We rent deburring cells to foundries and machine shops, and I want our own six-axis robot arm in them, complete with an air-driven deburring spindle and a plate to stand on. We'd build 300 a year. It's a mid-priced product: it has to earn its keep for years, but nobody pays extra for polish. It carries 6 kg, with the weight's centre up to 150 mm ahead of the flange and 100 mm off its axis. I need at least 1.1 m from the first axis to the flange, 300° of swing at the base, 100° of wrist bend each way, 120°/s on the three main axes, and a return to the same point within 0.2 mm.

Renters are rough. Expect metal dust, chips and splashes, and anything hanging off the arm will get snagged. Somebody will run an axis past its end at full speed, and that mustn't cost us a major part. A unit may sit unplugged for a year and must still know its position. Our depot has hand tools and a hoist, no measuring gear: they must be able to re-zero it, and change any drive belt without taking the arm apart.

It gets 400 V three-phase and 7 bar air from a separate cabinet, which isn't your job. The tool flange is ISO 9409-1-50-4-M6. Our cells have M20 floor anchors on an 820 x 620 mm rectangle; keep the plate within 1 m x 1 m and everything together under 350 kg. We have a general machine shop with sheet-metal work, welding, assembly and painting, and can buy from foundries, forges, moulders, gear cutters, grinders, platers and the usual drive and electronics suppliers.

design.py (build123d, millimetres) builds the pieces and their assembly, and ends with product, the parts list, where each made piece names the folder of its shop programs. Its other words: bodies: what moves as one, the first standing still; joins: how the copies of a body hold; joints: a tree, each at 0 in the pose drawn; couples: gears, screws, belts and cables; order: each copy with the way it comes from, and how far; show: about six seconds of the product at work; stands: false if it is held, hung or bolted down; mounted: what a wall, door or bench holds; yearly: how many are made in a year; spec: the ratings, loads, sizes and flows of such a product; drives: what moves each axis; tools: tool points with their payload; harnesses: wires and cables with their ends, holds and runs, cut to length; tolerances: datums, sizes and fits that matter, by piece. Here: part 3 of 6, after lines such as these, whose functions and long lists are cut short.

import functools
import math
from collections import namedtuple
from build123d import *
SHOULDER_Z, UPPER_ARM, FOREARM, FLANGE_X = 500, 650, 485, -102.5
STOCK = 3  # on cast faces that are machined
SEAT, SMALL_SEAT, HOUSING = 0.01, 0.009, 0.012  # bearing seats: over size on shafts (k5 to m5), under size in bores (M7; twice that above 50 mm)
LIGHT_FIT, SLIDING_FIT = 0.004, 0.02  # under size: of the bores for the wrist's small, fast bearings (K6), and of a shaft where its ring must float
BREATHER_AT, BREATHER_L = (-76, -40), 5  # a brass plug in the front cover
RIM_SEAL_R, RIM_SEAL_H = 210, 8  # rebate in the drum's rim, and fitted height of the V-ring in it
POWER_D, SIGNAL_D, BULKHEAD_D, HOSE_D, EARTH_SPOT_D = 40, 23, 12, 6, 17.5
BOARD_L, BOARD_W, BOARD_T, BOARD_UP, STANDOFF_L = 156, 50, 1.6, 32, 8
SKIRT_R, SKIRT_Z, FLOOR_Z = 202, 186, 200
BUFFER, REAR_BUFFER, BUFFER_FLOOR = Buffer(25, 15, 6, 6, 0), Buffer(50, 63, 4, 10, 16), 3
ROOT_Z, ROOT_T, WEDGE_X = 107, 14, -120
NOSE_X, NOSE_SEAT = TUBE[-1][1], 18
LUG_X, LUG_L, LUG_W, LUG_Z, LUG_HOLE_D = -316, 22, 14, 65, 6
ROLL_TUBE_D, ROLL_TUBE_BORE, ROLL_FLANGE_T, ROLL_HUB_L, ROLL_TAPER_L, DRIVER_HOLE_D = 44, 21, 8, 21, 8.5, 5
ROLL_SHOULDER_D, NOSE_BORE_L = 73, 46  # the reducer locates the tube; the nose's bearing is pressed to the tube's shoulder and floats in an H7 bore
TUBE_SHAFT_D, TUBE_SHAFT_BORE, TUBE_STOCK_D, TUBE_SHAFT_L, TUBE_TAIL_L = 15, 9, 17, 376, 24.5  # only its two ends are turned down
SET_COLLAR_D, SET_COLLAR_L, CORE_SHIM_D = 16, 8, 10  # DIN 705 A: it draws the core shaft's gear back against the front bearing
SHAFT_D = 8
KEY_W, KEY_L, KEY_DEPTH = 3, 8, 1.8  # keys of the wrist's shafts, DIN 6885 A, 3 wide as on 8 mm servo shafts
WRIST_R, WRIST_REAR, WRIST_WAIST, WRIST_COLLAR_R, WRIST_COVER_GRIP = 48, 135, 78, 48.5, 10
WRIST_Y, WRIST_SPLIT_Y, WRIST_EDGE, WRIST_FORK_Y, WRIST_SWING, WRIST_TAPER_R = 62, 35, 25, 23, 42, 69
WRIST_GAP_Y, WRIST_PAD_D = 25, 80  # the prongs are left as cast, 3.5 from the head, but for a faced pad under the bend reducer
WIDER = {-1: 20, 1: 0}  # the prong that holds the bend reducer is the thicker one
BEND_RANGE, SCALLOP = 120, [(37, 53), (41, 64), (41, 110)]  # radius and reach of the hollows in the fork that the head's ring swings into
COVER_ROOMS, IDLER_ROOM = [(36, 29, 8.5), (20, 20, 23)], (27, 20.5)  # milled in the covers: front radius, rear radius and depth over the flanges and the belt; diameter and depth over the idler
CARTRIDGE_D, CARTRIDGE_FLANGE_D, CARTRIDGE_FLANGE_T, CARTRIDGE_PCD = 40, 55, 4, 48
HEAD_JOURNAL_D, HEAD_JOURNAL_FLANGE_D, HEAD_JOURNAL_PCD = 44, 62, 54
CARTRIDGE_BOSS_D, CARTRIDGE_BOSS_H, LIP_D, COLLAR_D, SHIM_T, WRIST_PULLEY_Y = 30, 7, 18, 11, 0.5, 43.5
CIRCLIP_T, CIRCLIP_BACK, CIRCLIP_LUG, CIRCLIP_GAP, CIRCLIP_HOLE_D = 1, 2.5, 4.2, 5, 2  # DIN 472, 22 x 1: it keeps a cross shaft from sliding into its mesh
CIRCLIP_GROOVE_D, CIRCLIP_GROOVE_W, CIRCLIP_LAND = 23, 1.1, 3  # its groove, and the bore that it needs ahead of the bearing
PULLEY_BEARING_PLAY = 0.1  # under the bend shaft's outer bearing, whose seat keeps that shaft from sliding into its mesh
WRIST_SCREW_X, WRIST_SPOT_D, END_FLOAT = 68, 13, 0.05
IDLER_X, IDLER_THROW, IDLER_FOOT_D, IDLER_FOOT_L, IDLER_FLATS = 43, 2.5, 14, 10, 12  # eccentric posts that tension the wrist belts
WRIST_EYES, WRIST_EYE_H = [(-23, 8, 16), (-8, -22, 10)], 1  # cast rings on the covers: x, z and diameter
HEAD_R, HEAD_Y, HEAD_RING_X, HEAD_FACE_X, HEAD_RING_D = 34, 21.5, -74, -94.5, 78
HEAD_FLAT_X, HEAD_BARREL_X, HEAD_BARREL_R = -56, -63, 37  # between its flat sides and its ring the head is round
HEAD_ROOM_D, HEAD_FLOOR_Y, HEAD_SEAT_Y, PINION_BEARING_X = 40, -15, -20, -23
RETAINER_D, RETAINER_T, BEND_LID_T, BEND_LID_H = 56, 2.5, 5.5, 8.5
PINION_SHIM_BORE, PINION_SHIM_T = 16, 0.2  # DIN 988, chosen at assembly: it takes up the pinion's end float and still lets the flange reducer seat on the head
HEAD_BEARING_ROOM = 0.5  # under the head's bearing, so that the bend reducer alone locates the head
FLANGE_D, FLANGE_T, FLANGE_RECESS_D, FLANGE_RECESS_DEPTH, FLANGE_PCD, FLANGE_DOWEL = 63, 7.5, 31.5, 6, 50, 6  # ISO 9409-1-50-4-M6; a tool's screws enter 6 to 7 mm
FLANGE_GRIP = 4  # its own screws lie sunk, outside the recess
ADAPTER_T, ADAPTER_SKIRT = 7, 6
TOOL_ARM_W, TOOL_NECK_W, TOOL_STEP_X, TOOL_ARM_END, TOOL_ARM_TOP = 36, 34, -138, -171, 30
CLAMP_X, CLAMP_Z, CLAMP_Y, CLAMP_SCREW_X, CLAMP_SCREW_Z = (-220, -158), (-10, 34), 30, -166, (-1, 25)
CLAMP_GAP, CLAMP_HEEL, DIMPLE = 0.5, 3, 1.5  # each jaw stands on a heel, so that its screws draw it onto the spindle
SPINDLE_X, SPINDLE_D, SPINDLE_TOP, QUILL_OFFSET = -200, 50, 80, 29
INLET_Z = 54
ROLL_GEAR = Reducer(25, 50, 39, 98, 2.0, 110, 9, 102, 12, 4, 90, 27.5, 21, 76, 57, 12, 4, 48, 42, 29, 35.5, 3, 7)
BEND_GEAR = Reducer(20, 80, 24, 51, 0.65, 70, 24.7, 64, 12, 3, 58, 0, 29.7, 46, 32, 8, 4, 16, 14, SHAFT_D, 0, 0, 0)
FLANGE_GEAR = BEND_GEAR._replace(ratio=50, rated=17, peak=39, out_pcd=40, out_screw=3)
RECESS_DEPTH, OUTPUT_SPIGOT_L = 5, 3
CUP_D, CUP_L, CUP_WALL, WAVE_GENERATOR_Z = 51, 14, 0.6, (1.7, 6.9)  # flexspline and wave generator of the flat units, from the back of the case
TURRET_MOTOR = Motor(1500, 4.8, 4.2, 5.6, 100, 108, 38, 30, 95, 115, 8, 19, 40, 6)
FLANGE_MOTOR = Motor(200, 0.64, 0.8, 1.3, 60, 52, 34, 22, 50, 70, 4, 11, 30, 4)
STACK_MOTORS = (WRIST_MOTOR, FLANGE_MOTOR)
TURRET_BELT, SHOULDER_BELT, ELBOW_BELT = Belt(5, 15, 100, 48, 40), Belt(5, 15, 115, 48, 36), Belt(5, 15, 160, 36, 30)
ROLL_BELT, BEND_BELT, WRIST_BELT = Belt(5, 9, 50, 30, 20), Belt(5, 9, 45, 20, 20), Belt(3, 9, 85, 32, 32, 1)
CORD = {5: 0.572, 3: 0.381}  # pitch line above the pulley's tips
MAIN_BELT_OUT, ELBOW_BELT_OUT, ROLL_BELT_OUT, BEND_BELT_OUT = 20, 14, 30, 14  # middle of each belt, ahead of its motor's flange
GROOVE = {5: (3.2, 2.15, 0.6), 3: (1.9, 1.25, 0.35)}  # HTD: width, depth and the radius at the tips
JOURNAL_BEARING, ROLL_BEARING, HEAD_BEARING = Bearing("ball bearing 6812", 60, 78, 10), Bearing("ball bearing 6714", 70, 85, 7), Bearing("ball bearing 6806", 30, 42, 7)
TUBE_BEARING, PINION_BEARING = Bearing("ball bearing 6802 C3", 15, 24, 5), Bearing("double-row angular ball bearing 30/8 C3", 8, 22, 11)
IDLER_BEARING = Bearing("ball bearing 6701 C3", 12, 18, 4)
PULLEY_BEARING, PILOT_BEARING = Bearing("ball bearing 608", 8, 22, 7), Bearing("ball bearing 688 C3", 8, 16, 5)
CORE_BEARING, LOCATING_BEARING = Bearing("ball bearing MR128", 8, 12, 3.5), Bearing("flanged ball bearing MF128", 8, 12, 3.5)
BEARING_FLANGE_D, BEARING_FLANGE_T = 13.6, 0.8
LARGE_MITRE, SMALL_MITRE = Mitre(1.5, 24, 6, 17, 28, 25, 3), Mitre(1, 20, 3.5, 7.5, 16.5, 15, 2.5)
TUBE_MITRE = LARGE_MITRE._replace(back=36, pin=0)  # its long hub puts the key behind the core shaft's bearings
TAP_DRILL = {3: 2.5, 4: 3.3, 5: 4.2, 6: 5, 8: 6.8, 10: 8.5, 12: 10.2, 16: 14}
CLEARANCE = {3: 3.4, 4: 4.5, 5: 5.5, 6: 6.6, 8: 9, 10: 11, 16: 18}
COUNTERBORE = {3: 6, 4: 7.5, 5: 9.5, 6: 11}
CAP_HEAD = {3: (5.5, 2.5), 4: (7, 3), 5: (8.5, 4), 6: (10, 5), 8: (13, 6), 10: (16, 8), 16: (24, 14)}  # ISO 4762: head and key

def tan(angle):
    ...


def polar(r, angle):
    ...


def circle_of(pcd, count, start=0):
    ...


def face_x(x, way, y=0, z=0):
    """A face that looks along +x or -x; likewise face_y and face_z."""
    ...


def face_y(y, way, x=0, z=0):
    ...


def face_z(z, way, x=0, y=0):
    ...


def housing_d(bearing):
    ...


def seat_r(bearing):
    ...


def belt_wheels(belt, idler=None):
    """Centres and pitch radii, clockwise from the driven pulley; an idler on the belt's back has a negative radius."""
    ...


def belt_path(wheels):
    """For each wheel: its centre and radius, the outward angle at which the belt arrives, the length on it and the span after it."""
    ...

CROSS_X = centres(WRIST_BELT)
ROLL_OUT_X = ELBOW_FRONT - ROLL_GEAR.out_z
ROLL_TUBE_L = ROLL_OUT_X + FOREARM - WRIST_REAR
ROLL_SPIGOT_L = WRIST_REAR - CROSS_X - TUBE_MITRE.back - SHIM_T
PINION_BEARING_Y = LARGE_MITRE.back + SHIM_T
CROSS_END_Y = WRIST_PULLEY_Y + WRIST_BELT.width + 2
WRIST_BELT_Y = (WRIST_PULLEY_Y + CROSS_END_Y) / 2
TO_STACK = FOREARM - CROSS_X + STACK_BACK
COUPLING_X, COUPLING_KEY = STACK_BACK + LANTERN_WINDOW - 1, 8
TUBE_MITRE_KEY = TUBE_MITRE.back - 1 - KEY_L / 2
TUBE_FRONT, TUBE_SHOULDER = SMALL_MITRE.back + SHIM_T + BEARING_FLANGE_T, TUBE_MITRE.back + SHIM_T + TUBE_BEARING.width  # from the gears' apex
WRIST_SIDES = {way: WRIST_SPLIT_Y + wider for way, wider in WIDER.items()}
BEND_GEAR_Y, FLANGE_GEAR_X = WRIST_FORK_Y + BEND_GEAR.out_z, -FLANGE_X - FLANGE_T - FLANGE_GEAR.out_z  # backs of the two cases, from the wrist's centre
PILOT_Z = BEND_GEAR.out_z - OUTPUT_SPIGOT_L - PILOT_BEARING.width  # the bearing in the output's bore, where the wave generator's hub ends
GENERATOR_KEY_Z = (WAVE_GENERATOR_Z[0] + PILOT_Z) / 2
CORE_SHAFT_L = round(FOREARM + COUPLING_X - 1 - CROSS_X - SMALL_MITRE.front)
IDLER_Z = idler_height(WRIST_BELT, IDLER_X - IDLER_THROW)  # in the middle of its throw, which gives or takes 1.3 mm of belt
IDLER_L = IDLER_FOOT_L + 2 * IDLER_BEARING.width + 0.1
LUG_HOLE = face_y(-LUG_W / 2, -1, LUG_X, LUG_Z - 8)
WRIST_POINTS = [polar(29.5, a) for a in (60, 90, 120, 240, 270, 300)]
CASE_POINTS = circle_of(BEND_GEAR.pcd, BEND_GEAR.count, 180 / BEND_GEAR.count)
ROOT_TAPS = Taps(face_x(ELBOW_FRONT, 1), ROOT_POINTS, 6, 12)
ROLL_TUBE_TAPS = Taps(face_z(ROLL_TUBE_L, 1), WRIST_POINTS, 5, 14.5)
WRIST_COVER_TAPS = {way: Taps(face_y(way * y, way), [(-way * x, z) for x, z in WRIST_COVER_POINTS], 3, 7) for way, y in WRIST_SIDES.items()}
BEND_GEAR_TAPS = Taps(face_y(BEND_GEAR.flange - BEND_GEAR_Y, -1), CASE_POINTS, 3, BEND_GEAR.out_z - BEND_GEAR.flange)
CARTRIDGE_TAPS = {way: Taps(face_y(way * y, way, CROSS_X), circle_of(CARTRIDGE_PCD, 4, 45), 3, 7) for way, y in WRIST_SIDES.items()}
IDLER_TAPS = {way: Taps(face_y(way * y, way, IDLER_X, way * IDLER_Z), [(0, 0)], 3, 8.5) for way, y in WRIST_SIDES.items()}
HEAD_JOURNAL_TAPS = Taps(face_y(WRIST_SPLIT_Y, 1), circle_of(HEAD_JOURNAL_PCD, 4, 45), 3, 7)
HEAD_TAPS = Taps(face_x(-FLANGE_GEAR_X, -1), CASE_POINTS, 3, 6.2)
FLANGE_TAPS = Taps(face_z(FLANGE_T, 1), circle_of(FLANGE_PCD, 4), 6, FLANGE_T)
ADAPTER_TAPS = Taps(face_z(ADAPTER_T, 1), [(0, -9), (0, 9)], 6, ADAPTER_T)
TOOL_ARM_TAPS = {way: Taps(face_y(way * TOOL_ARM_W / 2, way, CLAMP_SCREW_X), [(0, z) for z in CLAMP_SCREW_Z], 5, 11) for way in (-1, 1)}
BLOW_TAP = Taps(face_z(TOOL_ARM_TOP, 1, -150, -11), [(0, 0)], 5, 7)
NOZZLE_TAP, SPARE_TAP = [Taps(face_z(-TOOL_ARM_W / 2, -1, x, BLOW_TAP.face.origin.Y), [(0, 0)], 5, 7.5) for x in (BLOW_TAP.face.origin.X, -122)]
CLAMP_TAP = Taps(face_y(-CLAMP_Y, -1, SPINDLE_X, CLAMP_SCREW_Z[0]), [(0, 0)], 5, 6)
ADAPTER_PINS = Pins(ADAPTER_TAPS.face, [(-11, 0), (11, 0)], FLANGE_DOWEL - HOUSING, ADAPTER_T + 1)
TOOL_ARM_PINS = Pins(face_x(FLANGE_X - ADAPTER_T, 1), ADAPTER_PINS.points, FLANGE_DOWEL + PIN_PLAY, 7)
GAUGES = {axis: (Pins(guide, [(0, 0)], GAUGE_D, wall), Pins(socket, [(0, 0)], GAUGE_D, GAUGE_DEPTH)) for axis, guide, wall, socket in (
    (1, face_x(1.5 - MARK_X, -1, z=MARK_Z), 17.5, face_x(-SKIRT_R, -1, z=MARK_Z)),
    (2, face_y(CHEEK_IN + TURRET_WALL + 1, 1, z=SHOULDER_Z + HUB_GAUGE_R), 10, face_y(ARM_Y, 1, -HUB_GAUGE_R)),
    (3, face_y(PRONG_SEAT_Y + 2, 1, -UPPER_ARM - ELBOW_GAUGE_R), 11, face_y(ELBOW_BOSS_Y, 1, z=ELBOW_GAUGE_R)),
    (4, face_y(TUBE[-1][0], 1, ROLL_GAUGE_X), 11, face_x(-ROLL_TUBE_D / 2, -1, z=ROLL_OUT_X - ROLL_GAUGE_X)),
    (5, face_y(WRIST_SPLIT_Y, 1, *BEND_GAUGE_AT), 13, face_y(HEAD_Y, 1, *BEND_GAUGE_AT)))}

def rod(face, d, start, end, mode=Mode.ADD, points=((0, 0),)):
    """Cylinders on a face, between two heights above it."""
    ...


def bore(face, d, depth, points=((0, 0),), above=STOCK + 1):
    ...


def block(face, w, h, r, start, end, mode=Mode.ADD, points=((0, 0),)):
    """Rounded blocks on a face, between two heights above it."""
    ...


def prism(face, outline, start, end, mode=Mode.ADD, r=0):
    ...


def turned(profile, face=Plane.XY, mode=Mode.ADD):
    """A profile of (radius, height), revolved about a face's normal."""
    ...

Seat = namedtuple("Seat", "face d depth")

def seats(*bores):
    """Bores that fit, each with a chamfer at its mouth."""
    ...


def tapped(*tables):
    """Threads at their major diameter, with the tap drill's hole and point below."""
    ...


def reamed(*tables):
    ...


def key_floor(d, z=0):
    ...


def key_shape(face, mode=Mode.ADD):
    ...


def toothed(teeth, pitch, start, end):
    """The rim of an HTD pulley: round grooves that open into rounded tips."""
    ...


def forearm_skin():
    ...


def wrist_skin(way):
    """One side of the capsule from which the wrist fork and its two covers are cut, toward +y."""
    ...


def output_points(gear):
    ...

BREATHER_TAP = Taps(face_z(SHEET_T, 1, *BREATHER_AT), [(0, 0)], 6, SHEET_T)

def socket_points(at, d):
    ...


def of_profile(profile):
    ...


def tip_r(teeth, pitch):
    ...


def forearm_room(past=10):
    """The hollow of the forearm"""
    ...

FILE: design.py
ROOT_SEAT, NOSE_BEARING_SEAT = Seat(ROOT_TAPS.face, ROLL_GEAR.od + 0.04, 14), Seat(face_x(NOSE_X, -1), ROLL_BEARING.od, NOSE_BORE_L)


def make_forearm():
    with BuildPart() as forearm:
        add(forearm_skin())
        add(forearm_room(), mode=Mode.SUBTRACT)
        for seat in (ROOT_SEAT, NOSE_BEARING_SEAT):
            bore(seat.face, 3 * ROOT_Z, 0, above=10)
            seats(seat)
        bore(LUG_HOLE, LUG_HOLE_D, LUG_W + 2)
        tapped(ROOT_TAPS)
        reamed(GAUGES[4][0])
    return forearm.part


ROLL_TUBE_END = ROLL_TUBE_L + ROLL_SPIGOT_L
ROLL_SHOULDER_Z = ROLL_OUT_X - NOSE_X - NOSE_SEAT
# The tube shaft's front bearing is tight on its shaft, and slides into an H7 seat in the spigot
ROLL_TUBE_PROFILE = [(ROLL_TUBE_BORE / 2, -4), (ROLL_GEAR.recess / 2 - 0.6, -4), (ROLL_GEAR.recess / 2 - 0.015, -3.4), (ROLL_GEAR.recess / 2 - 0.015, 0), (ROLL_BEARING.d / 2 - 1, 0),
                     (ROLL_BEARING.d / 2 - 1, ROLL_FLANGE_T), (ROLL_TUBE_D / 2, ROLL_FLANGE_T), (ROLL_TUBE_D / 2, ROLL_TUBE_L - ROLL_HUB_L - ROLL_TAPER_L), (ROLL_SHOULDER_D / 2, ROLL_TUBE_L - ROLL_HUB_L),
                     (ROLL_SHOULDER_D / 2, ROLL_SHOULDER_Z), (seat_r(ROLL_BEARING), ROLL_SHOULDER_Z),
                     (seat_r(ROLL_BEARING), ROLL_TUBE_L - 1.5), (ROLL_BEARING.d / 2 - 0.6, ROLL_TUBE_L), (CARTRIDGE_D / 2 - 0.015, ROLL_TUBE_L), (CARTRIDGE_D / 2 - 0.015, ROLL_TUBE_END - 1),
                     (CARTRIDGE_D / 2 - 1, ROLL_TUBE_END), (TUBE_BEARING.od / 2 + 0.4, ROLL_TUBE_END), (TUBE_BEARING.od / 2, ROLL_TUBE_END - 0.4),
                     (TUBE_BEARING.od / 2, ROLL_TUBE_END - TUBE_BEARING.width), (ROLL_TUBE_BORE / 2, ROLL_TUBE_END - TUBE_BEARING.width)]


def make_roll_tube():
    with BuildPart() as tube:
        turned(ROLL_TUBE_PROFILE)
        bore(face_z(0, -1), CLEARANCE[ROLL_GEAR.out_screw], ROLL_FLANGE_T, output_points(ROLL_GEAR))
        bore(ROLL_TUBE_TAPS.face, DRIVER_HOLE_D, ROLL_HUB_L + ROLL_TAPER_L, output_points(ROLL_GEAR))  # a long bit reaches the flange's screws through the hub
        tapped(ROLL_TUBE_TAPS)
        reamed(GAUGES[4][1])
    return tube.part


# Shafts of the wrist, each from the end that has its gear: diameter, bore, length, mitre gear, middles of the keys, collar (from, to),
Shaft = namedtuple("Shaft", "d bore length gear keys collar larger", defaults=(None, 0))
INPUT_SHAFT_Y, BEND_BELT_Y, BEND_END_Y = WRIST_FORK_Y + OUTPUT_SPIGOT_L, WRIST_BELT_Y + WIDER[-1], CROSS_END_Y + WIDER[-1]
TUBE_SHAFT = Shaft(TUBE_SHAFT_D - SLIDING_FIT, TUBE_SHAFT_BORE, TUBE_SHAFT_L, TUBE_MITRE, [z - TUBE_FRONT for z in (TUBE_MITRE_KEY, TO_STACK - BEND_BELT_OUT)],
                   (TUBE_SHOULDER - TUBE_FRONT, TUBE_SHAFT_L - TUBE_TAIL_L), SLIDING_FIT + SEAT)
CORE_SHAFT = Shaft(SHAFT_D, 0, CORE_SHAFT_L, SMALL_MITRE, [FOREARM - CROSS_X + COUPLING_X - COUPLING_KEY - SMALL_MITRE.front])
BEND_SHAFT = Shaft(SHAFT_D + SMALL_SEAT, 0, BEND_END_Y - LARGE_MITRE.front, LARGE_MITRE, [BEND_BELT_Y - LARGE_MITRE.front])
CROSS_SHAFT = Shaft(SHAFT_D + SMALL_SEAT, 0, CROSS_END_Y - SMALL_MITRE.front, SMALL_MITRE, [WRIST_BELT_Y - SMALL_MITRE.front], (SMALL_MITRE.back - SMALL_MITRE.front, PINION_BEARING_Y - SMALL_MITRE.front))
PINION_SHAFT = Shaft(SHAFT_D + SMALL_SEAT, 0, FLANGE_GEAR_X + PILOT_Z + PILOT_BEARING.width - SMALL_MITRE.front, SMALL_MITRE, [FLANGE_GEAR_X + GENERATOR_KEY_Z - SMALL_MITRE.front],
                     [x - SMALL_MITRE.front for x in (PINION_BEARING.width - PINION_BEARING_X, FLANGE_GEAR_X + WAVE_GENERATOR_Z[0])])
INPUT_SHAFT = Shaft(SHAFT_D + SMALL_SEAT, 0, BEND_END_Y - INPUT_SHAFT_Y, None, [y - INPUT_SHAFT_Y for y in (BEND_GEAR_Y - GENERATOR_KEY_Z, BEND_BELT_Y)],
                    [BEND_GEAR_Y - z - INPUT_SHAFT_Y for z in (WAVE_GENERATOR_Z[0], 0)])
CORE_SEATS = [count * CORE_BEARING.width - BEARING_FLANGE_T + 0.3 for count in (2, 1)]  # depths in the tube shaft's ends: the flanges seat, not the rings


def pin_face(mitre, start=0):
    """Across the middle of a gear's cross pin."""
    return face_x(0, 1, z=mitre.back - mitre.pin - start)


def shaft_profile(shaft):
    r, near, inner, end = shaft.d / 2, (shaft.d + shaft.larger) / 2, shaft.bore / 2, shaft.length
    collar = [(near, shaft.collar[0]), *[((TUBE_STOCK_D if inner else COLLAR_D) / 2, z) for z in shaft.collar], (r, shaft.collar[1])] if shaft.collar else []
    seat = housing_d(CORE_BEARING) / 2
    front, rear = [[(inner, depth), (seat, depth), (seat, 0.2), (seat + 0.2, 0)] if inner else [(0, 0)] for depth in CORE_SEATS]
    return [*front, (near - 0.3, 0), (near, 0.3), *collar, (r, end - 0.3), (r - 0.3, end), *[(x, end - z) for x, z in rear[::-1]]]


def make_shaft(shaft):
    with BuildPart() as part:
        turned(shaft_profile(shaft))
        if shaft.gear and shaft.gear.pin:
            rod(pin_face(shaft.gear, shaft.gear.front), shaft.gear.pin, -shaft.d, shaft.d, Mode.SUBTRACT)
        for z in shaft.keys:
            key_shape(key_floor(round(shaft.d), z), Mode.SUBTRACT)
    return part.part


# ================================================================ wrist
@functools.cache
def wrist_fork_room(past=10):
    """The gap in which the head swings, and the gear room behind it"""
    z = WRIST_R + past
    x = lambda z: WRIST_SWING / polar(1, 30)[0] + z * tan(30)
    with BuildPart() as room:
        prism(Plane.XZ, [(-z, -z), (x(z), -z), (x(0), 0), (x(z), z), (-z, z)], -WRIST_GAP_Y, WRIST_GAP_Y)
        rod(WRIST_PAD, WRIST_PAD_D, -STOCK, 2, Mode.SUBTRACT)
        rod(face_y(0, -1), BEND_GEAR.body - 5, 0, WRIST_SIDES[-1])
        rod(BEND_GEAR_TAPS.face, BEND_GEAR.od - 5, 2, WRIST_SEATS[-1][0].depth + past)
        rod(face_y(0, 1), HEAD_JOURNAL_D - 5, 0, WRIST_SIDES[1] + past)
        rod(face_y(0, 1, CROSS_X), CARTRIDGE_D - 5, -WRIST_SIDES[-1] - past, WRIST_SIDES[1] + past)
        rod(face_x(0, 1), CARTRIDGE_D - 6, CROSS_X, WRIST_REAR + past)
    return room.part


WRIST_PAD = face_y(-WRIST_FORK_Y, 1)
PRONG_BORES = {-1: [(BEND_GEAR.od, BEND_GEAR_Y - BEND_GEAR.flange), (BEND_GEAR.body + 0.1, WRIST_FORK_Y - STOCK)], 1: [(HEAD_JOURNAL_D, WRIST_FORK_Y - 1)]}  # diameter, and where each ends
WRIST_SEATS = {way: [*[Seat(WRIST_COVER_TAPS[way].face, d, side - y) for d, y in PRONG_BORES[way]], Seat(CARTRIDGE_TAPS[way].face, CARTRIDGE_D, side)] for way, side in WRIST_SIDES.items()}
SPIGOT_SEAT = Seat(face_x(WRIST_REAR, 1), CARTRIDGE_D, WRIST_REAR - CROSS_X - 11)


def wrist_fork_skin(stock=0):
    with BuildPart() as fork:
        add([wrist_skin(1), wrist_skin(-1).rotate(Axis.X, 180)])
        block(face_y(0, 1), 2 * (WRIST_REAR + stock), 3 * WRIST_R, 0, -WRIST_SIDES[-1] - stock, WRIST_SIDES[1] + stock, Mode.INTERSECT)
        for bend in (-BEND_RANGE, BEND_RANGE):
            turned([(0, SCALLOP[0][1]), *SCALLOP, (0, SCALLOP[-1][1])], face_x(0, -1).rotated((0, bend, 0)), Mode.SUBTRACT)
    return fork.part


def make_wrist_fork():
    rear = SPIGOT_SEAT.face
    with BuildPart() as fork:
        add(wrist_fork_skin())
        add(wrist_fork_room(), mode=Mode.SUBTRACT)
        bore(WRIST_PAD, WRIST_PAD_D + 2, 0)
        seats(*WRIST_SEATS[-1], *WRIST_SEATS[1], SPIGOT_SEAT)
        bore(rear, CLEARANCE[5], WRIST_REAR - WRIST_SCREW_X, WRIST_POINTS)
        bore(face_x(WRIST_SCREW_X, -1), WRIST_SPOT_D, 0, WRIST_POINTS, above=20)
        tapped(*WRIST_COVER_TAPS.values(), BEND_GEAR_TAPS, *CARTRIDGE_TAPS.values(), HEAD_JOURNAL_TAPS, *IDLER_TAPS.values())
        reamed(GAUGES[5][0])
    return fork.part


def wrist_cover_skin(way):
    start = WRIST_SIDES[way] - 2
    with BuildPart() as cover:
        add(wrist_skin(way))
        prism(Plane.XY, [(-2 * WRIST_R, start), (WRIST_REAR, start), (WRIST_REAR - 2, start + 50), (-2 * WRIST_R, start + 50)], -2 * WRIST_R, 2 * WRIST_R, Mode.INTERSECT)
        for x, z, d in WRIST_EYES:
            turned([(0, -4), (d / 2 + 2, -4), (d / 2, WRIST_EYE_H), (0.3 * d, WRIST_EYE_H), (0.3 * d - 1, 0.2), (0, 0.2)], face_y(WRIST_Y + WIDER[way], 1, x, way * z))
    return cover.part


def room_corners(front, rear):
    """Where the straight side of a cover's room meets its two round ends."""
    lean = math.degrees(math.asin((front - rear) / CROSS_X))
    x, z = polar(rear, 90 - lean)
    return polar(front, 90 - lean), (CROSS_X + x, z)


def wrist_cover_room(way, stock=0):
    """Rooms for the flanges, the belt and its tensioner: cored with stock, then milled"""
    joint = face_y(WRIST_SIDES[way], -1)
    with BuildPart() as room:
        for front, rear, depth in COVER_ROOMS:
            (ax, az), (bx, bz) = room_corners(front - stock, rear - stock)
            with BuildSketch(joint.offset(STOCK)) as section:
                with BuildLine():
                    ThreePointArc((ax, az), (stock - front, 0), (ax, -az))
                    Line((ax, -az), (bx, -bz))
                    ThreePointArc((bx, -bz), (CROSS_X + rear - stock, 0), (bx, bz))
                    Line((bx, bz), (ax, az))
                make_face()
            extrude(section.sketch, STOCK + depth - stock, -joint.z_dir)
        d, depth = IDLER_ROOM
        rod(joint, d - 2 * stock, stock - depth, STOCK, points=[(IDLER_X, IDLER_Z)])
    return room.part


NOTCH_W = 6.35  # the screws' heads lie in notches that run out to the cover's edge
WRIST_COVER_NOTCHES = [((x, z), (1.25 * x, 1.25 * z) if x > 0 else (x, 1.25 * z if abs(z) > 30 else 1.03 * z)) for x, z in WRIST_COVER_TAPS[1].points]


def make_wrist_cover(way=1):
    heads = face_y(WRIST_SIDES[way] + WRIST_COVER_GRIP, 1)
    with BuildPart() as cover:
        add(wrist_cover_skin(way))
        add(wrist_cover_room(way), mode=Mode.SUBTRACT)
        bore(face_y(WRIST_SIDES[way], -1), 3 * WRIST_REAR, 0)
        bore(heads, CLEARANCE[3], 20, WRIST_COVER_TAPS[1].points)
        with BuildSketch(heads):
            for (ax, ay), (bx, by) in WRIST_COVER_NOTCHES:
                SlotCenterPoint(((ax + bx) / 2, (ay + by) / 2), (ax, ay), NOTCH_W)
        extrude(amount=20, mode=Mode.SUBTRACT)
    return cover.part


def make_bend_cover():  # on the thicker prong, so it falls more steeply to the collar
    return make_wrist_cover(-1)


IDLER_PROFILE = [(0, 0), (IDLER_FOOT_D / 2, 0), (IDLER_FOOT_D / 2, IDLER_FOOT_L), (seat_r(IDLER_BEARING), IDLER_FOOT_L), (seat_r(IDLER_BEARING), IDLER_L - 0.3), (IDLER_BEARING.d / 2 - 0.3, IDLER_L), (0, IDLER_L)]
IDLER_HOLE = face_z(IDLER_L, 1, y=-IDLER_THROW)


def make_tensioner_post():
    with BuildPart() as post:
        turned(IDLER_PROFILE)
        bore(IDLER_HOLE, CLEARANCE[3], IDLER_L)
        block(Plane.XY, 4, IDLER_FOOT_D, 0, 0, IDLER_FOOT_L - 1, Mode.SUBTRACT, [(side * (IDLER_FLATS / 2 + 2), 0) for side in (-1, 1)])  # for a spanner
    return post.part


def cartridge_profile(pilot, flange, pilot_y, nose=()):
    r, seat, floor = pilot / 2 - 0.015, housing_d(PINION_BEARING) / 2, PINION_BEARING_Y + PINION_BEARING.width - WRIST_SPLIT_Y
    step = pilot_y - WRIST_SPLIT_Y
    low = nose[0][1] if nose else step
    return [(seat, low + 0.4), (seat + 0.4, low), *nose, (r - 0.6, step), (r, step + 0.6), (r, 0), (flange / 2, 0), (flange / 2, CARTRIDGE_FLANGE_T), (CARTRIDGE_BOSS_D / 2, CARTRIDGE_FLANGE_T),
            (CARTRIDGE_BOSS_D / 2, CARTRIDGE_BOSS_H), (LIP_D / 2, CARTRIDGE_BOSS_H), (LIP_D / 2, floor), (seat, floor)]


HEAD_BEARING_Y = HEAD_Y - HEAD_BEARING.width
CIRCLIP_GROOVE_Z = PINION_BEARING_Y - WRIST_SPLIT_Y + (CIRCLIP_GROOVE_W - CIRCLIP_T) / 2  # its flank toward the bearing
CARTRIDGE_PROFILE = cartridge_profile(CARTRIDGE_D, CARTRIDGE_FLANGE_D, PINION_BEARING_Y - CIRCLIP_LAND)
HEAD_JOURNAL_PROFILE = cartridge_profile(HEAD_JOURNAL_D, HEAD_JOURNAL_FLANGE_D, WRIST_FORK_Y,
                                         [(HEAD_BEARING.d / 2 + r, y - WRIST_SPLIT_Y) for r, y in ((-0.5, HEAD_BEARING_Y), (SEAT / 2, HEAD_BEARING_Y + 0.5), (SEAT / 2, HEAD_Y), (1.5, HEAD_Y))])


def circlip_groove():
    rod(Plane.XY, CIRCLIP_GROOVE_D, CIRCLIP_GROOVE_Z - CIRCLIP_GROOVE_W, CIRCLIP_GROOVE_Z, Mode.SUBTRACT)


def make_bearing_cartridge():
    with BuildPart() as cartridge:
        turned(CARTRIDGE_PROFILE)
        circlip_groove()
        bore(Plane.XY, CLEARANCE[3], 0, CARTRIDGE_TAPS[1].points)
    return cartridge.part


def make_head_journal():
    with BuildPart() as journal:
        turned(HEAD_JOURNAL_PROFILE)
        circlip_groove()
        bore(Plane.XY, CLEARANCE[3], 0, HEAD_JOURNAL_TAPS.points)
    return journal.part


def bend_cartridge_profile():
    """It reaches through the thicker prong, and has a second bearing under the pulley, pressed on the shaft until it is flush with the boss."""
    seat, top = PULLEY_BEARING.od / 2 + 0.005, CARTRIDGE_BOSS_H
    floor = top - PULLEY_BEARING.width - PULLEY_BEARING_PLAY
    short = cartridge_profile(CARTRIDGE_D, CARTRIDGE_FLANGE_D, PINION_BEARING_Y)
    longer = [(r, z - WIDER[-1] * (z < 0)) for r, z in short[:-3]]
    return [*longer, (seat + 0.4, top), (seat, top - 0.4), (seat, floor), (LIP_D / 2, floor), *[(r, z - WIDER[-1]) for r, z in short[-2:]]]


def make_bend_cartridge():
    with BuildPart() as cartridge:
        turned(bend_cartridge_profile())
        bore(Plane.XY, CLEARANCE[3], 0, CARTRIDGE_TAPS[-1].points)
    return cartridge.part


def bend_lid_profile():
    r, seat, floor = BEND_GEAR.od / 2 - 0.01, housing_d(PULLEY_BEARING) / 2, PULLEY_BEARING.width
    return [(seat, 0.4), (seat + 0.4, 0), (r - 0.3, 0), (r, 0.3), (r, BEND_LID_T), (CARTRIDGE_BOSS_D / 2, BEND_LID_T), (CARTRIDGE_BOSS_D / 2, BEND_LID_H), (LIP_D / 2, BEND_LID_H),
            (LIP_D / 2, floor), (seat, floor)]


def make_bend_lid():  # shuts the grease in the bend reducer and carries its input shaft; one bore of the fork centres both
    with BuildPart() as lid:
        turned(bend_lid_profile())
        bore(face_z(BEND_LID_T, 1), CLEARANCE[BEND_GEAR.screw], BEND_LID_T, CASE_POINTS)
    return lid.part


def output_spigot(length):
    """From the axis outward: a rim that centres in a flat reducer's output, hollow over the end of the input shaft."""
    r = BEND_GEAR.recess / 2 - 0.01
    return [(0, 1 - length), (r - 1.5, 1 - length), (r - 1.5, -length), (r - 0.3, -length), (r, 0.3 - length), (r, 0)]


BEND_HUB_T = WRIST_FORK_Y + HEAD_SEAT_Y
BEND_HUB_PROFILE = [*output_spigot(OUTPUT_SPIGOT_L - END_FLOAT), (BEND_GEAR.out_d / 2 - 0.01, 0), (BEND_GEAR.out_d / 2 - 0.01, BEND_HUB_T - 0.3), (BEND_GEAR.out_d / 2 - 0.3, BEND_HUB_T), (0, BEND_HUB_T)]


def make_bend_hub():  # centres the head on the bend reducer's output
    with BuildPart() as hub:
        turned(BEND_HUB_PROFILE)
        bore(Plane.XY, CLEARANCE[BEND_GEAR.out_screw], 0, output_points(BEND_GEAR))
    return hub.part


HEAD_FACE = face_x(HEAD_FACE_X, -1)
HEAD_OUTLINE = [(HEAD_R, HEAD_FLAT_X), (HEAD_BARREL_R, HEAD_BARREL_X), (HEAD_BARREL_R, HEAD_RING_X), (HEAD_RING_D / 2, HEAD_RING_X), (HEAD_RING_D / 2, HEAD_FACE_X)]
HEAD_BORES = [(d, -HEAD_FACE_X - x) for d, x in ((FLANGE_GEAR.od, FLANGE_GEAR_X), (RETAINER_D + 0.5, FLANGE_GEAR_X - RETAINER_T - 0.5), (PINION_BEARING.od, -PINION_BEARING_X), (LIP_D, 14))]
HEAD_BEARING_SEAT = Seat(face_y(HEAD_Y, 1), housing_d(HEAD_BEARING), HEAD_BEARING.width + HEAD_BEARING_ROOM)
RETAINER_L = FLANGE_GEAR_X + PINION_BEARING_X - PINION_BEARING.width - PINION_SHIM_T
RETAINER_PROFILE = [(LIP_D / 2, 0), (PINION_BEARING.od / 2 - 0.4, 0), (PINION_BEARING.od / 2 - 0.05, 0.4), (PINION_BEARING.od / 2 - 0.05, RETAINER_L - RETAINER_T), (RETAINER_D / 2, RETAINER_L - RETAINER_T),
                    (RETAINER_D / 2, RETAINER_L), (LIP_D / 2, RETAINER_L)]


def make_bearing_retainer():  # takes the pinion's thrust from its bearing to the flange reducer's case
    return of_profile(RETAINER_PROFILE)


def make_wrist_head():
    carried, driven = HEAD_BEARING_SEAT.face, face_y(-HEAD_Y, -1)
    with BuildPart() as head:
        with BuildSketch(Plane.XZ):
            with BuildLine():
                Polyline((0, HEAD_R), *[(x, r) for r, x in HEAD_OUTLINE], (HEAD_FACE_X, 0), (HEAD_R, 0))
                CenterArc((0, 0), HEAD_R, 0, 90)
            make_face()
        revolve(axis=Axis.X)
        for side in (carried, driven):
            block(side, -2 * HEAD_FLAT_X, HEAD_RING_D, 0, 0, HEAD_R, Mode.SUBTRACT)
        seats(Seat(HEAD_FACE, *HEAD_BORES[0]))
        for d, depth in HEAD_BORES[1:]:
            bore(HEAD_FACE, d, depth)
        bore(carried, HEAD_ROOM_D, HEAD_Y - HEAD_FLOOR_Y)
        seats(HEAD_BEARING_SEAT)
        bore(driven, BEND_GEAR.out_d, HEAD_Y + HEAD_SEAT_Y)
        bore(driven, CLEARANCE[BEND_GEAR.out_screw], 8, output_points(BEND_GEAR))
        tapped(HEAD_TAPS)
        reamed(GAUGES[5][1])
    return head.part


DOWEL_POINTS = [polar(FLANGE_PCD / 2, 45)]

FLANGE_PROFILE = [*output_spigot(OUTPUT_SPIGOT_L - 0.5), (FLANGE_D / 2 - 0.02, 0),
                  (FLANGE_D / 2 - 0.02, FLANGE_T - 0.5), (FLANGE_D / 2 - 0.5, FLANGE_T), (FLANGE_RECESS_D / 2 + 0.5, FLANGE_T), (FLANGE_RECESS_D / 2, FLANGE_T - 0.5),
                  (FLANGE_RECESS_D / 2, FLANGE_T - FLANGE_RECESS_DEPTH), (0, FLANGE_T - FLANGE_RECESS_DEPTH)]


def make_tool_flange():
    top = FLANGE_TAPS.face
    with BuildPart() as flange:
        turned(FLANGE_PROFILE)
        bore(top, CLEARANCE[FLANGE_GEAR.out_screw], FLANGE_T, output_points(FLANGE_GEAR))
        bore(top, COUNTERBORE[FLANGE_GEAR.out_screw], FLANGE_T - FLANGE_GRIP, output_points(FLANGE_GEAR))
        bore(top, FLANGE_DOWEL, FLANGE_T, DOWEL_POINTS)  # H7, left open for the tool's pin
        tapped(FLANGE_TAPS)
    return flange.part


# ================================================================ tool holder
ADAPTER_PROFILE = [(0, 0), (FLANGE_D / 2, 0), (FLANGE_D / 2, 0.5 - ADAPTER_SKIRT), (FLANGE_D / 2 + 0.5, -ADAPTER_SKIRT), (HEAD_RING_D / 2, -ADAPTER_SKIRT),
                   (HEAD_RING_D / 2, ADAPTER_T - 1), (HEAD_RING_D / 2 - 1, ADAPTER_T), (0, ADAPTER_T)]
TOOL_ARM_X = FLANGE_X - ADAPTER_T
TOOL_ARM_GRIP, CLAMP_GRIP = 33, 6.5  # from the screws' heads to their threads


def make_tool_adapter():
    with BuildPart() as adapter:
        turned(ADAPTER_PROFILE)
        bore(ADAPTER_TAPS.face, CLEARANCE[6], ADAPTER_T, FLANGE_TAPS.points)
        bore(ADAPTER_TAPS.face, FLANGE_DOWEL - HOUSING, ADAPTER_T, DOWEL_POINTS)
        tapped(ADAPTER_TAPS)
        reamed(ADAPTER_PINS)
    return adapter.part


def make_tool_arm():
    half, end = TOOL_ARM_W / 2, face_x(TOOL_ARM_END, -1)
    with BuildPart() as arm:
        prism(Plane.XZ, [(TOOL_ARM_X, -half), (TOOL_ARM_X, half), (TOOL_STEP_X, half), (TOOL_STEP_X, TOOL_ARM_TOP), (TOOL_ARM_END, TOOL_ARM_TOP), (TOOL_ARM_END, -half)], -half, half)
        block(face_x(TOOL_STEP_X, 1), 4, 2 * TOOL_ARM_W, 0, 0, TOOL_ARM_X - TOOL_STEP_X, Mode.SUBTRACT, [(side * (TOOL_NECK_W / 2 + 2), 0) for side in (-1, 1)])
        bore(end, CLEARANCE[6], TOOL_ARM_X - TOOL_ARM_END, ADAPTER_TAPS.points)
        bore(end, COUNTERBORE[6], TOOL_ARM_X - TOOL_ARM_END - TOOL_ARM_GRIP, ADAPTER_TAPS.points)
        bore(BLOW_TAP.face, TAP_DRILL[5], TOOL_ARM_TOP + half)  # blows the chips off the work
        tapped(*TOOL_ARM_TAPS.values(), BLOW_TAP, NOZZLE_TAP, SPARE_TAP)
        reamed(TOOL_ARM_PINS)
    return arm.part


def make_spindle_clamp():
    """The near jaw; the far one is the same piece turned over."""
    screws = TOOL_ARM_TAPS[-1]
    heel, inner = CLAMP_X[1] - CLAMP_HEEL, TOOL_ARM_W / 2
    with BuildPart() as jaw:
        prism(Plane.XY, [(CLAMP_X[0], -CLAMP_Y), (CLAMP_X[1], -CLAMP_Y), (CLAMP_X[1], -inner), (heel, -inner), (heel, -inner - CLAMP_GAP), (CLAMP_X[0], -inner - CLAMP_GAP)], *CLAMP_Z)
        rod(face_z(0, 1, SPINDLE_X), SPINDLE_D, *CLAMP_Z, Mode.SUBTRACT)
        bore(screws.face, CLEARANCE[screws.size], 0, screws.points, above=CLAMP_Y)
        bore(screws.face.offset(CLAMP_GRIP), COUNTERBORE[screws.size], 0, screws.points, above=CLAMP_Y)
        tapped(CLAMP_TAP)  # its screw enters a dimple and keys the spindle
    return jaw.part


# ================================================================ bought: reducers
def make_reducer_housing(gear):
    """A hollow unit: its flange seats on z = 0, its output looks up."""
    body, inner, well = gear.body / 2 - 0.02, gear.shaft / 2 + 0.3, gear.out_d / 2 + 0.3
    with BuildPart() as housing:
        turned([(inner, -gear.depth), (body - 0.8, -gear.depth), (body, 0.8 - gear.depth), (body, 0), (gear.od / 2, 0), (gear.od / 2, gear.flange), (body, gear.flange),
                (body, gear.out_z - 3), (well, gear.out_z - 3), (well, 2), (inner, 2)])
        bore(face_z(gear.flange, 1), CLEARANCE[gear.screw], gear.flange, circle_of(gear.pcd, gear.count))
    return housing.part


def make_reducer_output(gear):
    inner, r, floor = gear.shaft / 2 + 0.3, gear.out_d / 2, gear.out_z - RECESS_DEPTH
    with BuildPart() as output:
        turned([(inner, 2.2), (r, 2.2), (r, gear.out_z - 0.5), (r - 0.5, gear.out_z), (gear.recess / 2, gear.out_z), (gear.recess / 2, floor), (inner, floor)])
        bore(face_z(gear.out_z, 1), gear.out_screw, 2.5 * gear.out_screw, output_points(gear))
    return output.part


def input_faces(gear):
    return face_z(gear.out_z - RECESS_DEPTH, 1), face_z(-gear.depth - gear.tail, -1)


def make_reducer_input(gear):
    with BuildPart() as shaft:
        rod(Plane.XY, gear.shaft, -gear.depth - gear.tail, gear.out_z - RECESS_DEPTH)
        Hole(gear.bore / 2)
        for face in input_faces(gear):
            bore(face, gear.in_screw, 10, circle_of(gear.in_pcd, 6))
    return shaft.part


def make_flat_reducer_housing(gear):
    """Circular spline and the outer ring of the crossed roller bearing: the open back on z = 0, the output up."""
    r, pilot, well, cup, top = gear.od / 2 - 0.01, gear.body / 2, gear.out_d / 2 + 0.2, CUP_D / 2 + 0.2, gear.out_z - 0.5
    with BuildPart() as housing:
        turned([(cup, 0), (r - 0.4, 0), (r, 0.4), (r, gear.flange - 0.4), (r - 0.4, gear.flange), (pilot, gear.flange), (pilot, top - 0.4), (pilot - 0.4, top), (well, top),
                (well, CUP_L + 0.2), (cup, CUP_L + 0.2)])
        bore(face_z(gear.flange, 1), CLEARANCE[gear.screw], gear.flange, CASE_POINTS)
    return housing.part


def make_flat_reducer_output(gear):
    """The flexspline's cup on the bearing's inner ring."""
    r, inner, cup = gear.out_d / 2, gear.recess / 2, CUP_D / 2
    with BuildPart() as output:
        turned([(inner, CUP_L - 2), (cup - CUP_WALL, CUP_L - 2), (cup - CUP_WALL, 1), (cup, 1), (cup, CUP_L), (r, CUP_L), (r, gear.out_z - 0.3), (r - 0.3, gear.out_z),
                (inner + 0.3, gear.out_z), (inner, gear.out_z - 0.3)])
        bore(face_z(gear.out_z, 1), gear.out_screw, 2.5 * gear.out_screw, output_points(gear))
    return output.part


def make_wave_generator(gear):
    (back, front), cam, hub, inner = WAVE_GENERATOR_Z, CUP_D / 2 - CUP_WALL - 0.1, gear.shaft / 2, gear.bore / 2 + 0.01
    with BuildPart() as generator:
        turned([(inner, back), (cam, back), (cam, front), (hub, front), (hub, PILOT_Z - 1.5), (COLLAR_D / 2, PILOT_Z), (inner, PILOT_Z)])
        block(face_x(0, 1), KEY_W, 3 * PILOT_Z, 0, 0, gear.bore / 2 + key_height(KEY_W) + 0.2, Mode.SUBTRACT)
    return generator.part


# ================================================================ bought: servo motors, flange on z = 0 and shaft up
def motor_length(motor):
    return motor.stator + motor.brake + motor.encoder


def key_height(key):
    return 0.4 * key


def motor_flange(motor):
    return 0.16 * motor.frame


def screw_grooves(motor):
    """The wrist motors have plain holes, reached from behind; the others have tapped faces."""
    if motor in STACK_MOTORS:
        rod(Plane.XY, 9, -motor_length(motor), -motor_flange(motor), Mode.SUBTRACT, circle_of(motor.pcd, 4, 45))


def make_motor_stator(motor):
    with BuildPart() as stator:
        block(Plane.XY, motor.frame, motor.frame, motor.frame / 8, -motor_flange(motor), 0)
        block(Plane.XY, motor.frame, motor.frame, motor.frame / 3, -motor.stator, 0)
        rod(Plane.XY, motor.pilot, 0, 3)
        rod(Plane.XY, 0.55 * motor.frame + 1, 10 - motor.stator, -16, Mode.SUBTRACT)
        Hole(motor.shaft / 2 + 0.1)
        bore(Plane.XY, CLEARANCE[motor.screw] if motor in STACK_MOTORS else motor.screw, motor_flange(motor), circle_of(motor.pcd, 4, 45), above=0)
        screw_grooves(motor)
    return stator.part


def make_motor_rotor(motor):
    with BuildPart() as rotor:
        rod(Plane.XY, motor.shaft, 10 - motor_length(motor), motor.shaft_l)
        chamfer(rotor.edges().sort_by(Axis.Z)[-1], 0.5)
        rod(Plane.XY, 0.55 * motor.frame, 10.2 - motor.stator, -16.2)  # magnets
        rod(face_z(-motor.stator - motor.brake / 2, 1), 0.7 * motor.frame, -2, 2)  # brake disc
        rod(face_z(10 - motor_length(motor), 1), 0.5 * motor.frame, 0, 1.5)  # code disc
        block(face_x(motor.shaft / 2, 1, z=motor.shaft_l / 2 + 3), motor.key, motor.shaft_l - 8, motor.key / 2 - 0.1, -2, key_height(motor.key))  # key to DIN 6885
    return rotor.part


def make_motor_brake(motor):
    with BuildPart() as brake:
        block(face_z(-motor.stator, 1), motor.frame - 2, motor.frame - 2, motor.frame / 3, -motor.brake, 0)
        rod(face_z(-motor.stator - motor.brake / 2, 1), 0.7 * motor.frame + 2, -2.2, 2.2, Mode.SUBTRACT)
        bore(Plane.XY, motor.shaft + 1, motor_length(motor))
        screw_grooves(motor)
    return brake.part


def motor_sockets(motor):
    """The mouths of a motor's power and encoder sockets."""
    if motor is TURRET_MOTOR:
        return [face_y(-0.45 * motor.frame, -1, x, motor.encoder / 2 - motor_length(motor)) for x in (-12, 12)]
    return [face_z(-motor_length(motor) - 4, -1, x) for x in (-12, 12)]


def make_motor_encoder(motor):
    with BuildPart() as cap:
        rod(face_z(-motor_length(motor), 1), 0.85 * motor.frame, 0, motor.encoder)
        chamfer(cap.edges().sort_by(Axis.Z)[0], 2)
        for socket in motor_sockets(motor):
            block(socket, 18, 14, 1, -10, 0)
        rod(face_z(-motor_length(motor), 1), 0.6 * motor.frame, 8, motor.encoder, Mode.SUBTRACT)
    return cap.part


# ================================================================ bought: belts, pulleys and gears
def make_belt(belt, idler=None):
    """Round the driven pulley at the origin and the driving one on +x, and under its idler."""
    path = belt_path(belt_wheels(belt, idler))
    length = sum(wrap + span for *_, wrap, span in path)

    def place(s, h):
        s %= length
        for x, y, r, arrives, wrap, span in path:
            if s <= wrap + span + 1e-6:
                angle, run = arrives - min(s, wrap) / r, max(s - wrap, 0)
                return x + (r + h) * math.cos(angle) + run * math.sin(angle), y + (r + h) * math.sin(angle) - run * math.cos(angle)
            s -= wrap + span

    width, depth, _ = GROOVE[belt.pitch]
    land, back, first = 0.01 - CORD[belt.pitch], belt.pitch / 4, (path[0][3] - math.pi) % math.tau * path[0][2]
    tooth = [(-0.48 * width, land), (-0.22 * width, land - 0.9 * depth), (0.22 * width, land - 0.9 * depth), (0.48 * width, land)]
    with BuildPart() as part:
        with BuildSketch(Plane.XY.offset(-belt.width / 2)):
            with BuildLine():
                start = 0
                for *_, wrap, span in path:
                    ThreePointArc(*[place(start + share * wrap, back) for share in (0, 0.5, 1)])
                    Line(place(start + wrap, back), place(start + wrap + span, back))
                    start += wrap + span
            make_face()
            Polygon(*[place(first - k * belt.pitch - s, h) for k in range(belt.teeth) for s, h in tooth], align=None, mode=Mode.SUBTRACT)
        extrude(amount=belt.width, dir=(0, 0, 1))
    return part.part


# Stock pulleys: belt, bore, width of the key, length and diameter of the hub, set screw over the key.
Pulley = namedtuple("Pulley", "belt bore key hub hub_d screw flanged", defaults=(True,))
TURRET_PULLEY, SHOULDER_PULLEY, ELBOW_PULLEY = [Pulley(belt, 19, 6, 8, 37, 5) for belt in (TURRET_BELT, SHOULDER_BELT, ELBOW_BELT)]
STACK_PULLEY, TUBE_PULLEY, WRIST_PULLEY = Pulley(BEND_BELT, 14, 5, 8, 27, 4), Pulley(BEND_BELT, TUBE_SHAFT_D, KEY_W, 0, 25, 4, False), Pulley(WRIST_BELT, SHAFT_D, KEY_W, 0, 0, 3)


def pulley_half(pulley):
    return pulley.belt.width / 2 + (2 if pulley.hub else 1)


def pulley_screw(pulley):
    """Where the tip of the set screw bears."""
    return face_x(pulley.bore / 2 + key_height(pulley.key), 1, z=pulley_half(pulley) + pulley.hub / 2 if pulley.hub else 0)


def make_pulley(pulley):
    """The belt's middle on z = 0, the hub above it."""
    belt, half = pulley.belt, pulley_half(pulley)
    tip, face = tip_r(belt.driver, belt.pitch), half - (1 if pulley.hub else 0.7)
    with BuildPart() as part:
        toothed(belt.driver, belt.pitch, -face, face)
        for start, end in ((-half, -face), (face, half)):
            rod(Plane.XY, 2 * tip + 4 if pulley.flanged else pulley.hub_d, start, end)
        if pulley.hub:
            rod(Plane.XY, pulley.hub_d, half, half + pulley.hub)
        Hole(pulley.bore / 2)
        block(face_x(0, 1), pulley.key, 8 * half, 0, 0, pulley.bore / 2 + key_height(pulley.key) + 0.2, Mode.SUBTRACT)
        rod(pulley_screw(pulley), pulley.screw, -1, tip, Mode.SUBTRACT)
    return part.part


TUBE_MITRE_SCREW = face_x(TUBE_SHAFT_D / 2 + key_height(KEY_W), 1, z=TUBE_MITRE_KEY)


def make_mitre_gear(mitre, d):
    """The cone's apex at the origin, the hub up."""
    m, cone = mitre.module, mitre.module * mitre.teeth / math.sqrt(2)
    toe = 1 - mitre.face / cone
    on_cone = lambda h, f=1: ((cone + h) * f / math.sqrt(2), (cone - h) * f / math.sqrt(2))
    involute = lambda a: math.tan(a) - a
    base = polar(cone, 20)[0]
    gap = lambda h: (cone + h) * ((math.pi * m / 4 + 0.04 * m) / cone + involute(math.acos(min(base / (cone + h), 1))) - involute(math.radians(20)))
    flank = [(h * m, gap(h * m)) for h in (-1.25, -0.6, 0, 0.6, 1.2)]
    with BuildPart() as space:
        sections = []
        for f in (toe - 0.15, 1.05):
            with BuildSketch(Plane((on_cone(0, f)[0], 0, on_cone(0, f)[1]), (1, 0, -1), (1, 0, 1))) as section:
                Polygon(*[(h * f, -w * f) for h, w in flank], *[(h * f, w * f) for h, w in flank[::-1]], align=None)
            sections.append(section.sketch)
        loft(sections, ruled=True)
    rim, dish = on_cone(-2.2 * m), on_cone(-1.6 * m, toe)
    with BuildPart() as gear:
        turned([(d / 2, mitre.front), (dish[0] - abs(mitre.front - dish[1]), mitre.front), dish, on_cone(m, toe), on_cone(m), rim, (mitre.hub / 2, rim[1]), (mitre.hub / 2, mitre.back), (d / 2, mitre.back)])
        with PolarLocations(0, mitre.teeth, 90 / mitre.teeth):
            add(space.part, mode=Mode.SUBTRACT)
        if mitre.pin:
            rod(pin_face(mitre), mitre.pin, -mitre.hub, mitre.hub, Mode.SUBTRACT)
        else:
            block(face_x(0, 1), KEY_W, 3 * mitre.back, 0, 0, TUBE_MITRE_SCREW.origin.X + 0.2, Mode.SUBTRACT)
            rod(TUBE_MITRE_SCREW, 4, -1, mitre.hub, Mode.SUBTRACT)
    return gear.part


def make_key():
    with BuildPart() as key:
        key_shape(Plane.XY)
    return key.part


def make_gear_pin(mitre):
    r, half = mitre.pin / 2, (mitre.hub - 1) / 2
    return of_profile([(0.4 * r, -half), (r - 0.2, -half), (r, 0.6 - half), (r, half - 0.6), (r - 0.2, half), (0.4 * r, half)])


COUPLING_D, COUPLING_L = 25, 30
COUPLING_SCREWS = [face_x(d / 2 + key_height(key), 1, z=side * COUPLING_KEY) for side, d, key in ((-1, SHAFT_D, KEY_W), (1, FLANGE_MOTOR.shaft, FLANGE_MOTOR.key))]


def make_coupling():
    half = COUPLING_L / 2
    with BuildPart() as coupling:
        rod(Plane.XY, COUPLING_D, -half, half)
        for z in (-3, 2.5):  # the sliding disc lies between the two hubs
            turned([(10, z), (COUPLING_D, z), (COUPLING_D, z + 0.5), (10, z + 0.5)], mode=Mode.SUBTRACT)
        Hole(SHAFT_D / 2)
        bore(face_z(half, 1), FLANGE_MOTOR.shaft, half)
        for face, key, z in zip(COUPLING_SCREWS, (KEY_W, FLANGE_MOTOR.key), (-half, half)):
            block(face_x(0, 1, z=z), key, COUPLING_L, 0, 0, face.origin.X + 0.2, Mode.SUBTRACT)
            rod(face, 4, -1, COUPLING_D, Mode.SUBTRACT)
    return coupling.part


# ================================================================ bought: bearings and seals, standing on z = 0
def make_ring(d, od, width):
    return of_profile([(d / 2, 0), (od / 2, 0), (od / 2, width), (d / 2, width)])


def make_circlip():
    """As it sits in its groove; it thins toward its lugs."""
    r, across = CIRCLIP_GROOVE_D / 2, CIRCLIP_GAP / 2 + CIRCLIP_HOLE_D
    reach = r - CIRCLIP_LUG + CIRCLIP_HOLE_D
    turn = math.degrees(math.asin(across / reach))
    with BuildPart() as ring:
        with BuildSketch() as flat:
            Circle(r + CIRCLIP_BACK)
            with Locations((0, -0.2 * CIRCLIP_BACK)):
                Circle(r - 0.8 * CIRCLIP_BACK, mode=Mode.SUBTRACT)
            with Locations(Rot(0, 0, turn) * Pos(-CIRCLIP_GAP / 4, -r)):
                Rectangle(across + CIRCLIP_HOLE_D, 2 * CIRCLIP_LUG)
            mirror(about=Plane.YZ)
            Circle(r, mode=Mode.INTERSECT)
            Rectangle(CIRCLIP_GAP, 2 * r, align=(Align.CENTER, Align.MAX), mode=Mode.SUBTRACT)
            fillet(flat.vertices(), 0.2 * CIRCLIP_BACK)
            with Locations([polar(reach, side * turn - 90) for side in (-1, 1)]):
                Circle(CIRCLIP_HOLE_D / 2, mode=Mode.SUBTRACT)  # for the pliers
        extrude(amount=CIRCLIP_T)
    return ring.part


def make_inner_ring(bearing):
    return make_ring(bearing.d, bearing.d + 0.32 * (bearing.od - bearing.d), bearing.width)


def make_outer_ring(bearing):
    """With its balls and shields."""
    r, room, w = bearing.d / 2, (bearing.od - bearing.d) / 2, bearing.width
    shield, race = r + 0.32 * room + 0.05, r + 0.7 * room
    foot = [(BEARING_FLANGE_D / 2, 0), (BEARING_FLANGE_D / 2, BEARING_FLANGE_T), (r + room, BEARING_FLANGE_T)] if bearing is LOCATING_BEARING else [(r + room - 0.3, 0), (r + room, 0.3)]
    return of_profile([(shield, 0.3), (race, 0.3), (race, 0), *foot, (r + room, w - 0.3), (r + room - 0.3, w), (race, w), (race, w - 0.3), (shield, w - 0.3)])


SET_COLLAR_SCREW = face_x(SHAFT_D / 2, 1, z=SET_COLLAR_L / 2)


def make_set_collar():
    with BuildPart() as collar:
        add(make_ring(SHAFT_D + SLIDING_FIT, SET_COLLAR_D, SET_COLLAR_L))
        rod(SET_COLLAR_SCREW, 4, -1, SET_COLLAR_D, Mode.SUBTRACT)
    return collar.part


def make_shaft_seal(seal):
    r, room, w = seal.d / 2, (seal.od - seal.d) / 2, seal.width
    case = [(0.93, 0), (1, 0.1), (1, 0.9), (0.93, 1), (0.76, 1), (0.72, 0.95), (0.72, 0.28)]
    lip = [(0.3, 0.28), (0.25, 0.42), (0.4, 0.6), (0.36, 0.88), (0.23, 0.95), (0, 0.72), (0.205, 0.28), (0.22, 0)]
    return of_profile([(r + a * room, b * w) for a, b in case] + [(r + a * w, b * w) for a, b in lip])


def make_turret_seal():
    """A V-ring: stretched on the turret's skirt, its lip runs in the rebate of the base's rim."""
    section = [(0, RIM_SEAL_H), (0, 2.6), (1.2, 2.2), (5.8, -0.2), (6.5, 0.6), (2, 3.6), (3.8, 4.4), (3.8, RIM_SEAL_H)]
    return of_profile([(SKIRT_R + r, z) for r, z in section])


# ================================================================ bought: fittings
def hexagon(face, across, start, end, mode=Mode.ADD):
    prism(face, circle_of(across / polar(1, 30)[0], 6), start, end, mode)


def make_dowel(d, length):  # ISO 2338
    r, c = d / 2, d / 10
    return of_profile([(0, 0), (r - c, 0), (r, c), (r, length - c), (r - c, length), (0, length)])


def make_buffer(buffer):
    with BuildPart() as part:
        rod(Plane.XY, buffer.d, 0, buffer.height)
        fillet(part.edges().sort_by(Axis.Z)[-1], buffer.edge)
        if buffer.stud:
            rod(Plane.XY, buffer.screw, -buffer.stud, 0)
        else:
            with Locations((0, 0, buffer.height)):
                CounterBoreHole(CLEARANCE[buffer.screw] / 2, COUNTERBORE[buffer.screw] / 2, buffer.height - BUFFER_FLOOR)
    return part.part


def make_bumper(bumper):
    hole, head, r = CLEARANCE[bumper.screw] / 2, CAP_HEAD[bumper.screw][0] / 2 + 0.1, bumper.d / 2
    return of_profile([(hole, 0), (r, 0), (r, bumper.height - 1), (r - 1, bumper.height), (head, bumper.height), (head, bumper.floor), (hole, bumper.floor)])


def make_blanking_plug(d, grip=0.02):
    r = d / 2
    ribs = [point for z in (-6, -4, -2) for point in ((r - 0.4, z), (r + grip, z + 1.2), (r + grip, z + 2))]
    return of_profile([(0, -6), *ribs, (r + 1.7, 0), (r + 1.3, 1.2), (0, 1.2)])


def clip_centre(d):
    """The bundle's middle, from the screw of its clip; it runs along y."""
    return -d / 2 - 8, 0, d / 2 + 2.8


def make_clip(d):
    x, _, z = clip_centre(d)
    with BuildPart() as clip:
        block(Plane.XY, 7.5 - x + 3, 15, 3, 0, 2, points=[((x + 4.5) / 2, 0)])
        rod(face_y(0, 1, x, z), d + 5.4, -8, 8)
        rod(face_y(0, 1, x, z), d, -8, 8, Mode.SUBTRACT)
        bore(Plane.XY, 6.4, 0, above=2)
    return clip.part


def make_socket(d):
    side = 2 * socket_points((0, 0), d)[0][0] + 9
    with BuildPart() as socket:
        block(Plane.XY, side, side, 4, 0, 3)
        rod(Plane.XY, d, -12, 18)
        bore(Plane.XY, CLEARANCE[4], 0, socket_points((0, 0), d))
    return socket.part


def plug_length(d):
    return d + 34


def make_plug(d):
    r, end = d / 2, plug_length(d)
    return of_profile([(0, 18), (r, 18), (r, 8), (r + 3, 8), (r + 4, 9), (r + 4, 26), (r + 1, 28), (r + 1, end - 20), (0.7 * r, end - 12), (0.7 * r, end), (0, end)])


def make_breather():
    with BuildPart() as plug:
        hexagon(Plane.XY, 10, 0, 4)
        rod(Plane.XY, BREATHER_TAP.size, -BREATHER_L, 0)
        rod(Plane.XY, 8, 4, 5)
        rod(Plane.XY, 3, -BREATHER_L, 3, Mode.SUBTRACT)
    return plug.part


def make_bulkhead():
    with BuildPart() as union:
        hexagon(Plane.XY, 15, 0, 4)
        rod(Plane.XY, BULKHEAD_D, -16, 10)
        Hole(HOSE_D / 2)
    return union.part


OUTLET_MOUTH, OUTLET_SHANK = face_x(20, 1, z=11), 12


def make_air_outlet():
    with BuildPart() as elbow:
        hexagon(Plane.XY, 15, 0, 4)
        rod(Plane.XY, BULKHEAD_D, -OUTLET_SHANK, OUTLET_MOUTH.origin.Z + 6.5)
        rod(OUTLET_MOUTH, BULKHEAD_D - 1, -OUTLET_MOUTH.origin.X, 0)
        rod(Plane.XY, HOSE_D, -OUTLET_SHANK, OUTLET_MOUTH.origin.Z + 3.5, Mode.SUBTRACT)
        bore(OUTLET_MOUTH, HOSE_D - 1, OUTLET_MOUTH.origin.X)
        bore(OUTLET_MOUTH, HOSE_D, 14)
    return elbow.part


def make_bulkhead_nut():
    with BuildPart() as nut:
        hexagon(Plane.XY, 17, -4, 0)
        Hole(BULKHEAD_D / 2)
    return nut.part


LOCK_WASHER_T = 0.5


def make_lock_washer():  # DIN 6798 A 4.3
    with BuildPart() as washer:
        prism(Plane.XY, [polar(r, 30 * k + a) for k in range(12) for r, a in ((3.1, 0), (4, 4), (4, 22), (3.1, 24))], 0, LOCK_WASHER_T)
        Hole(4.3 / 2)
    return washer.part


def make_standoff():
    with BuildPart() as standoff:
        hexagon(Plane.XY, 5.5, 0, STANDOFF_L)
        rod(Plane.XY, 3, -4, 0)
        bore(face_z(STANDOFF_L, 1), 3, 6)
    return standoff.part


# ================================================================ bought: air spindle, its motor on the z axis
GEAR_HEAD_Z, QUILL_Z, COLLET_Z, BURR_Z = -48, -98, -118, -141
INLET, QUILL = face_x(SPINDLE_D / 2 - 2, 1, z=INLET_Z), face_z(0, 1, -QUILL_OFFSET)
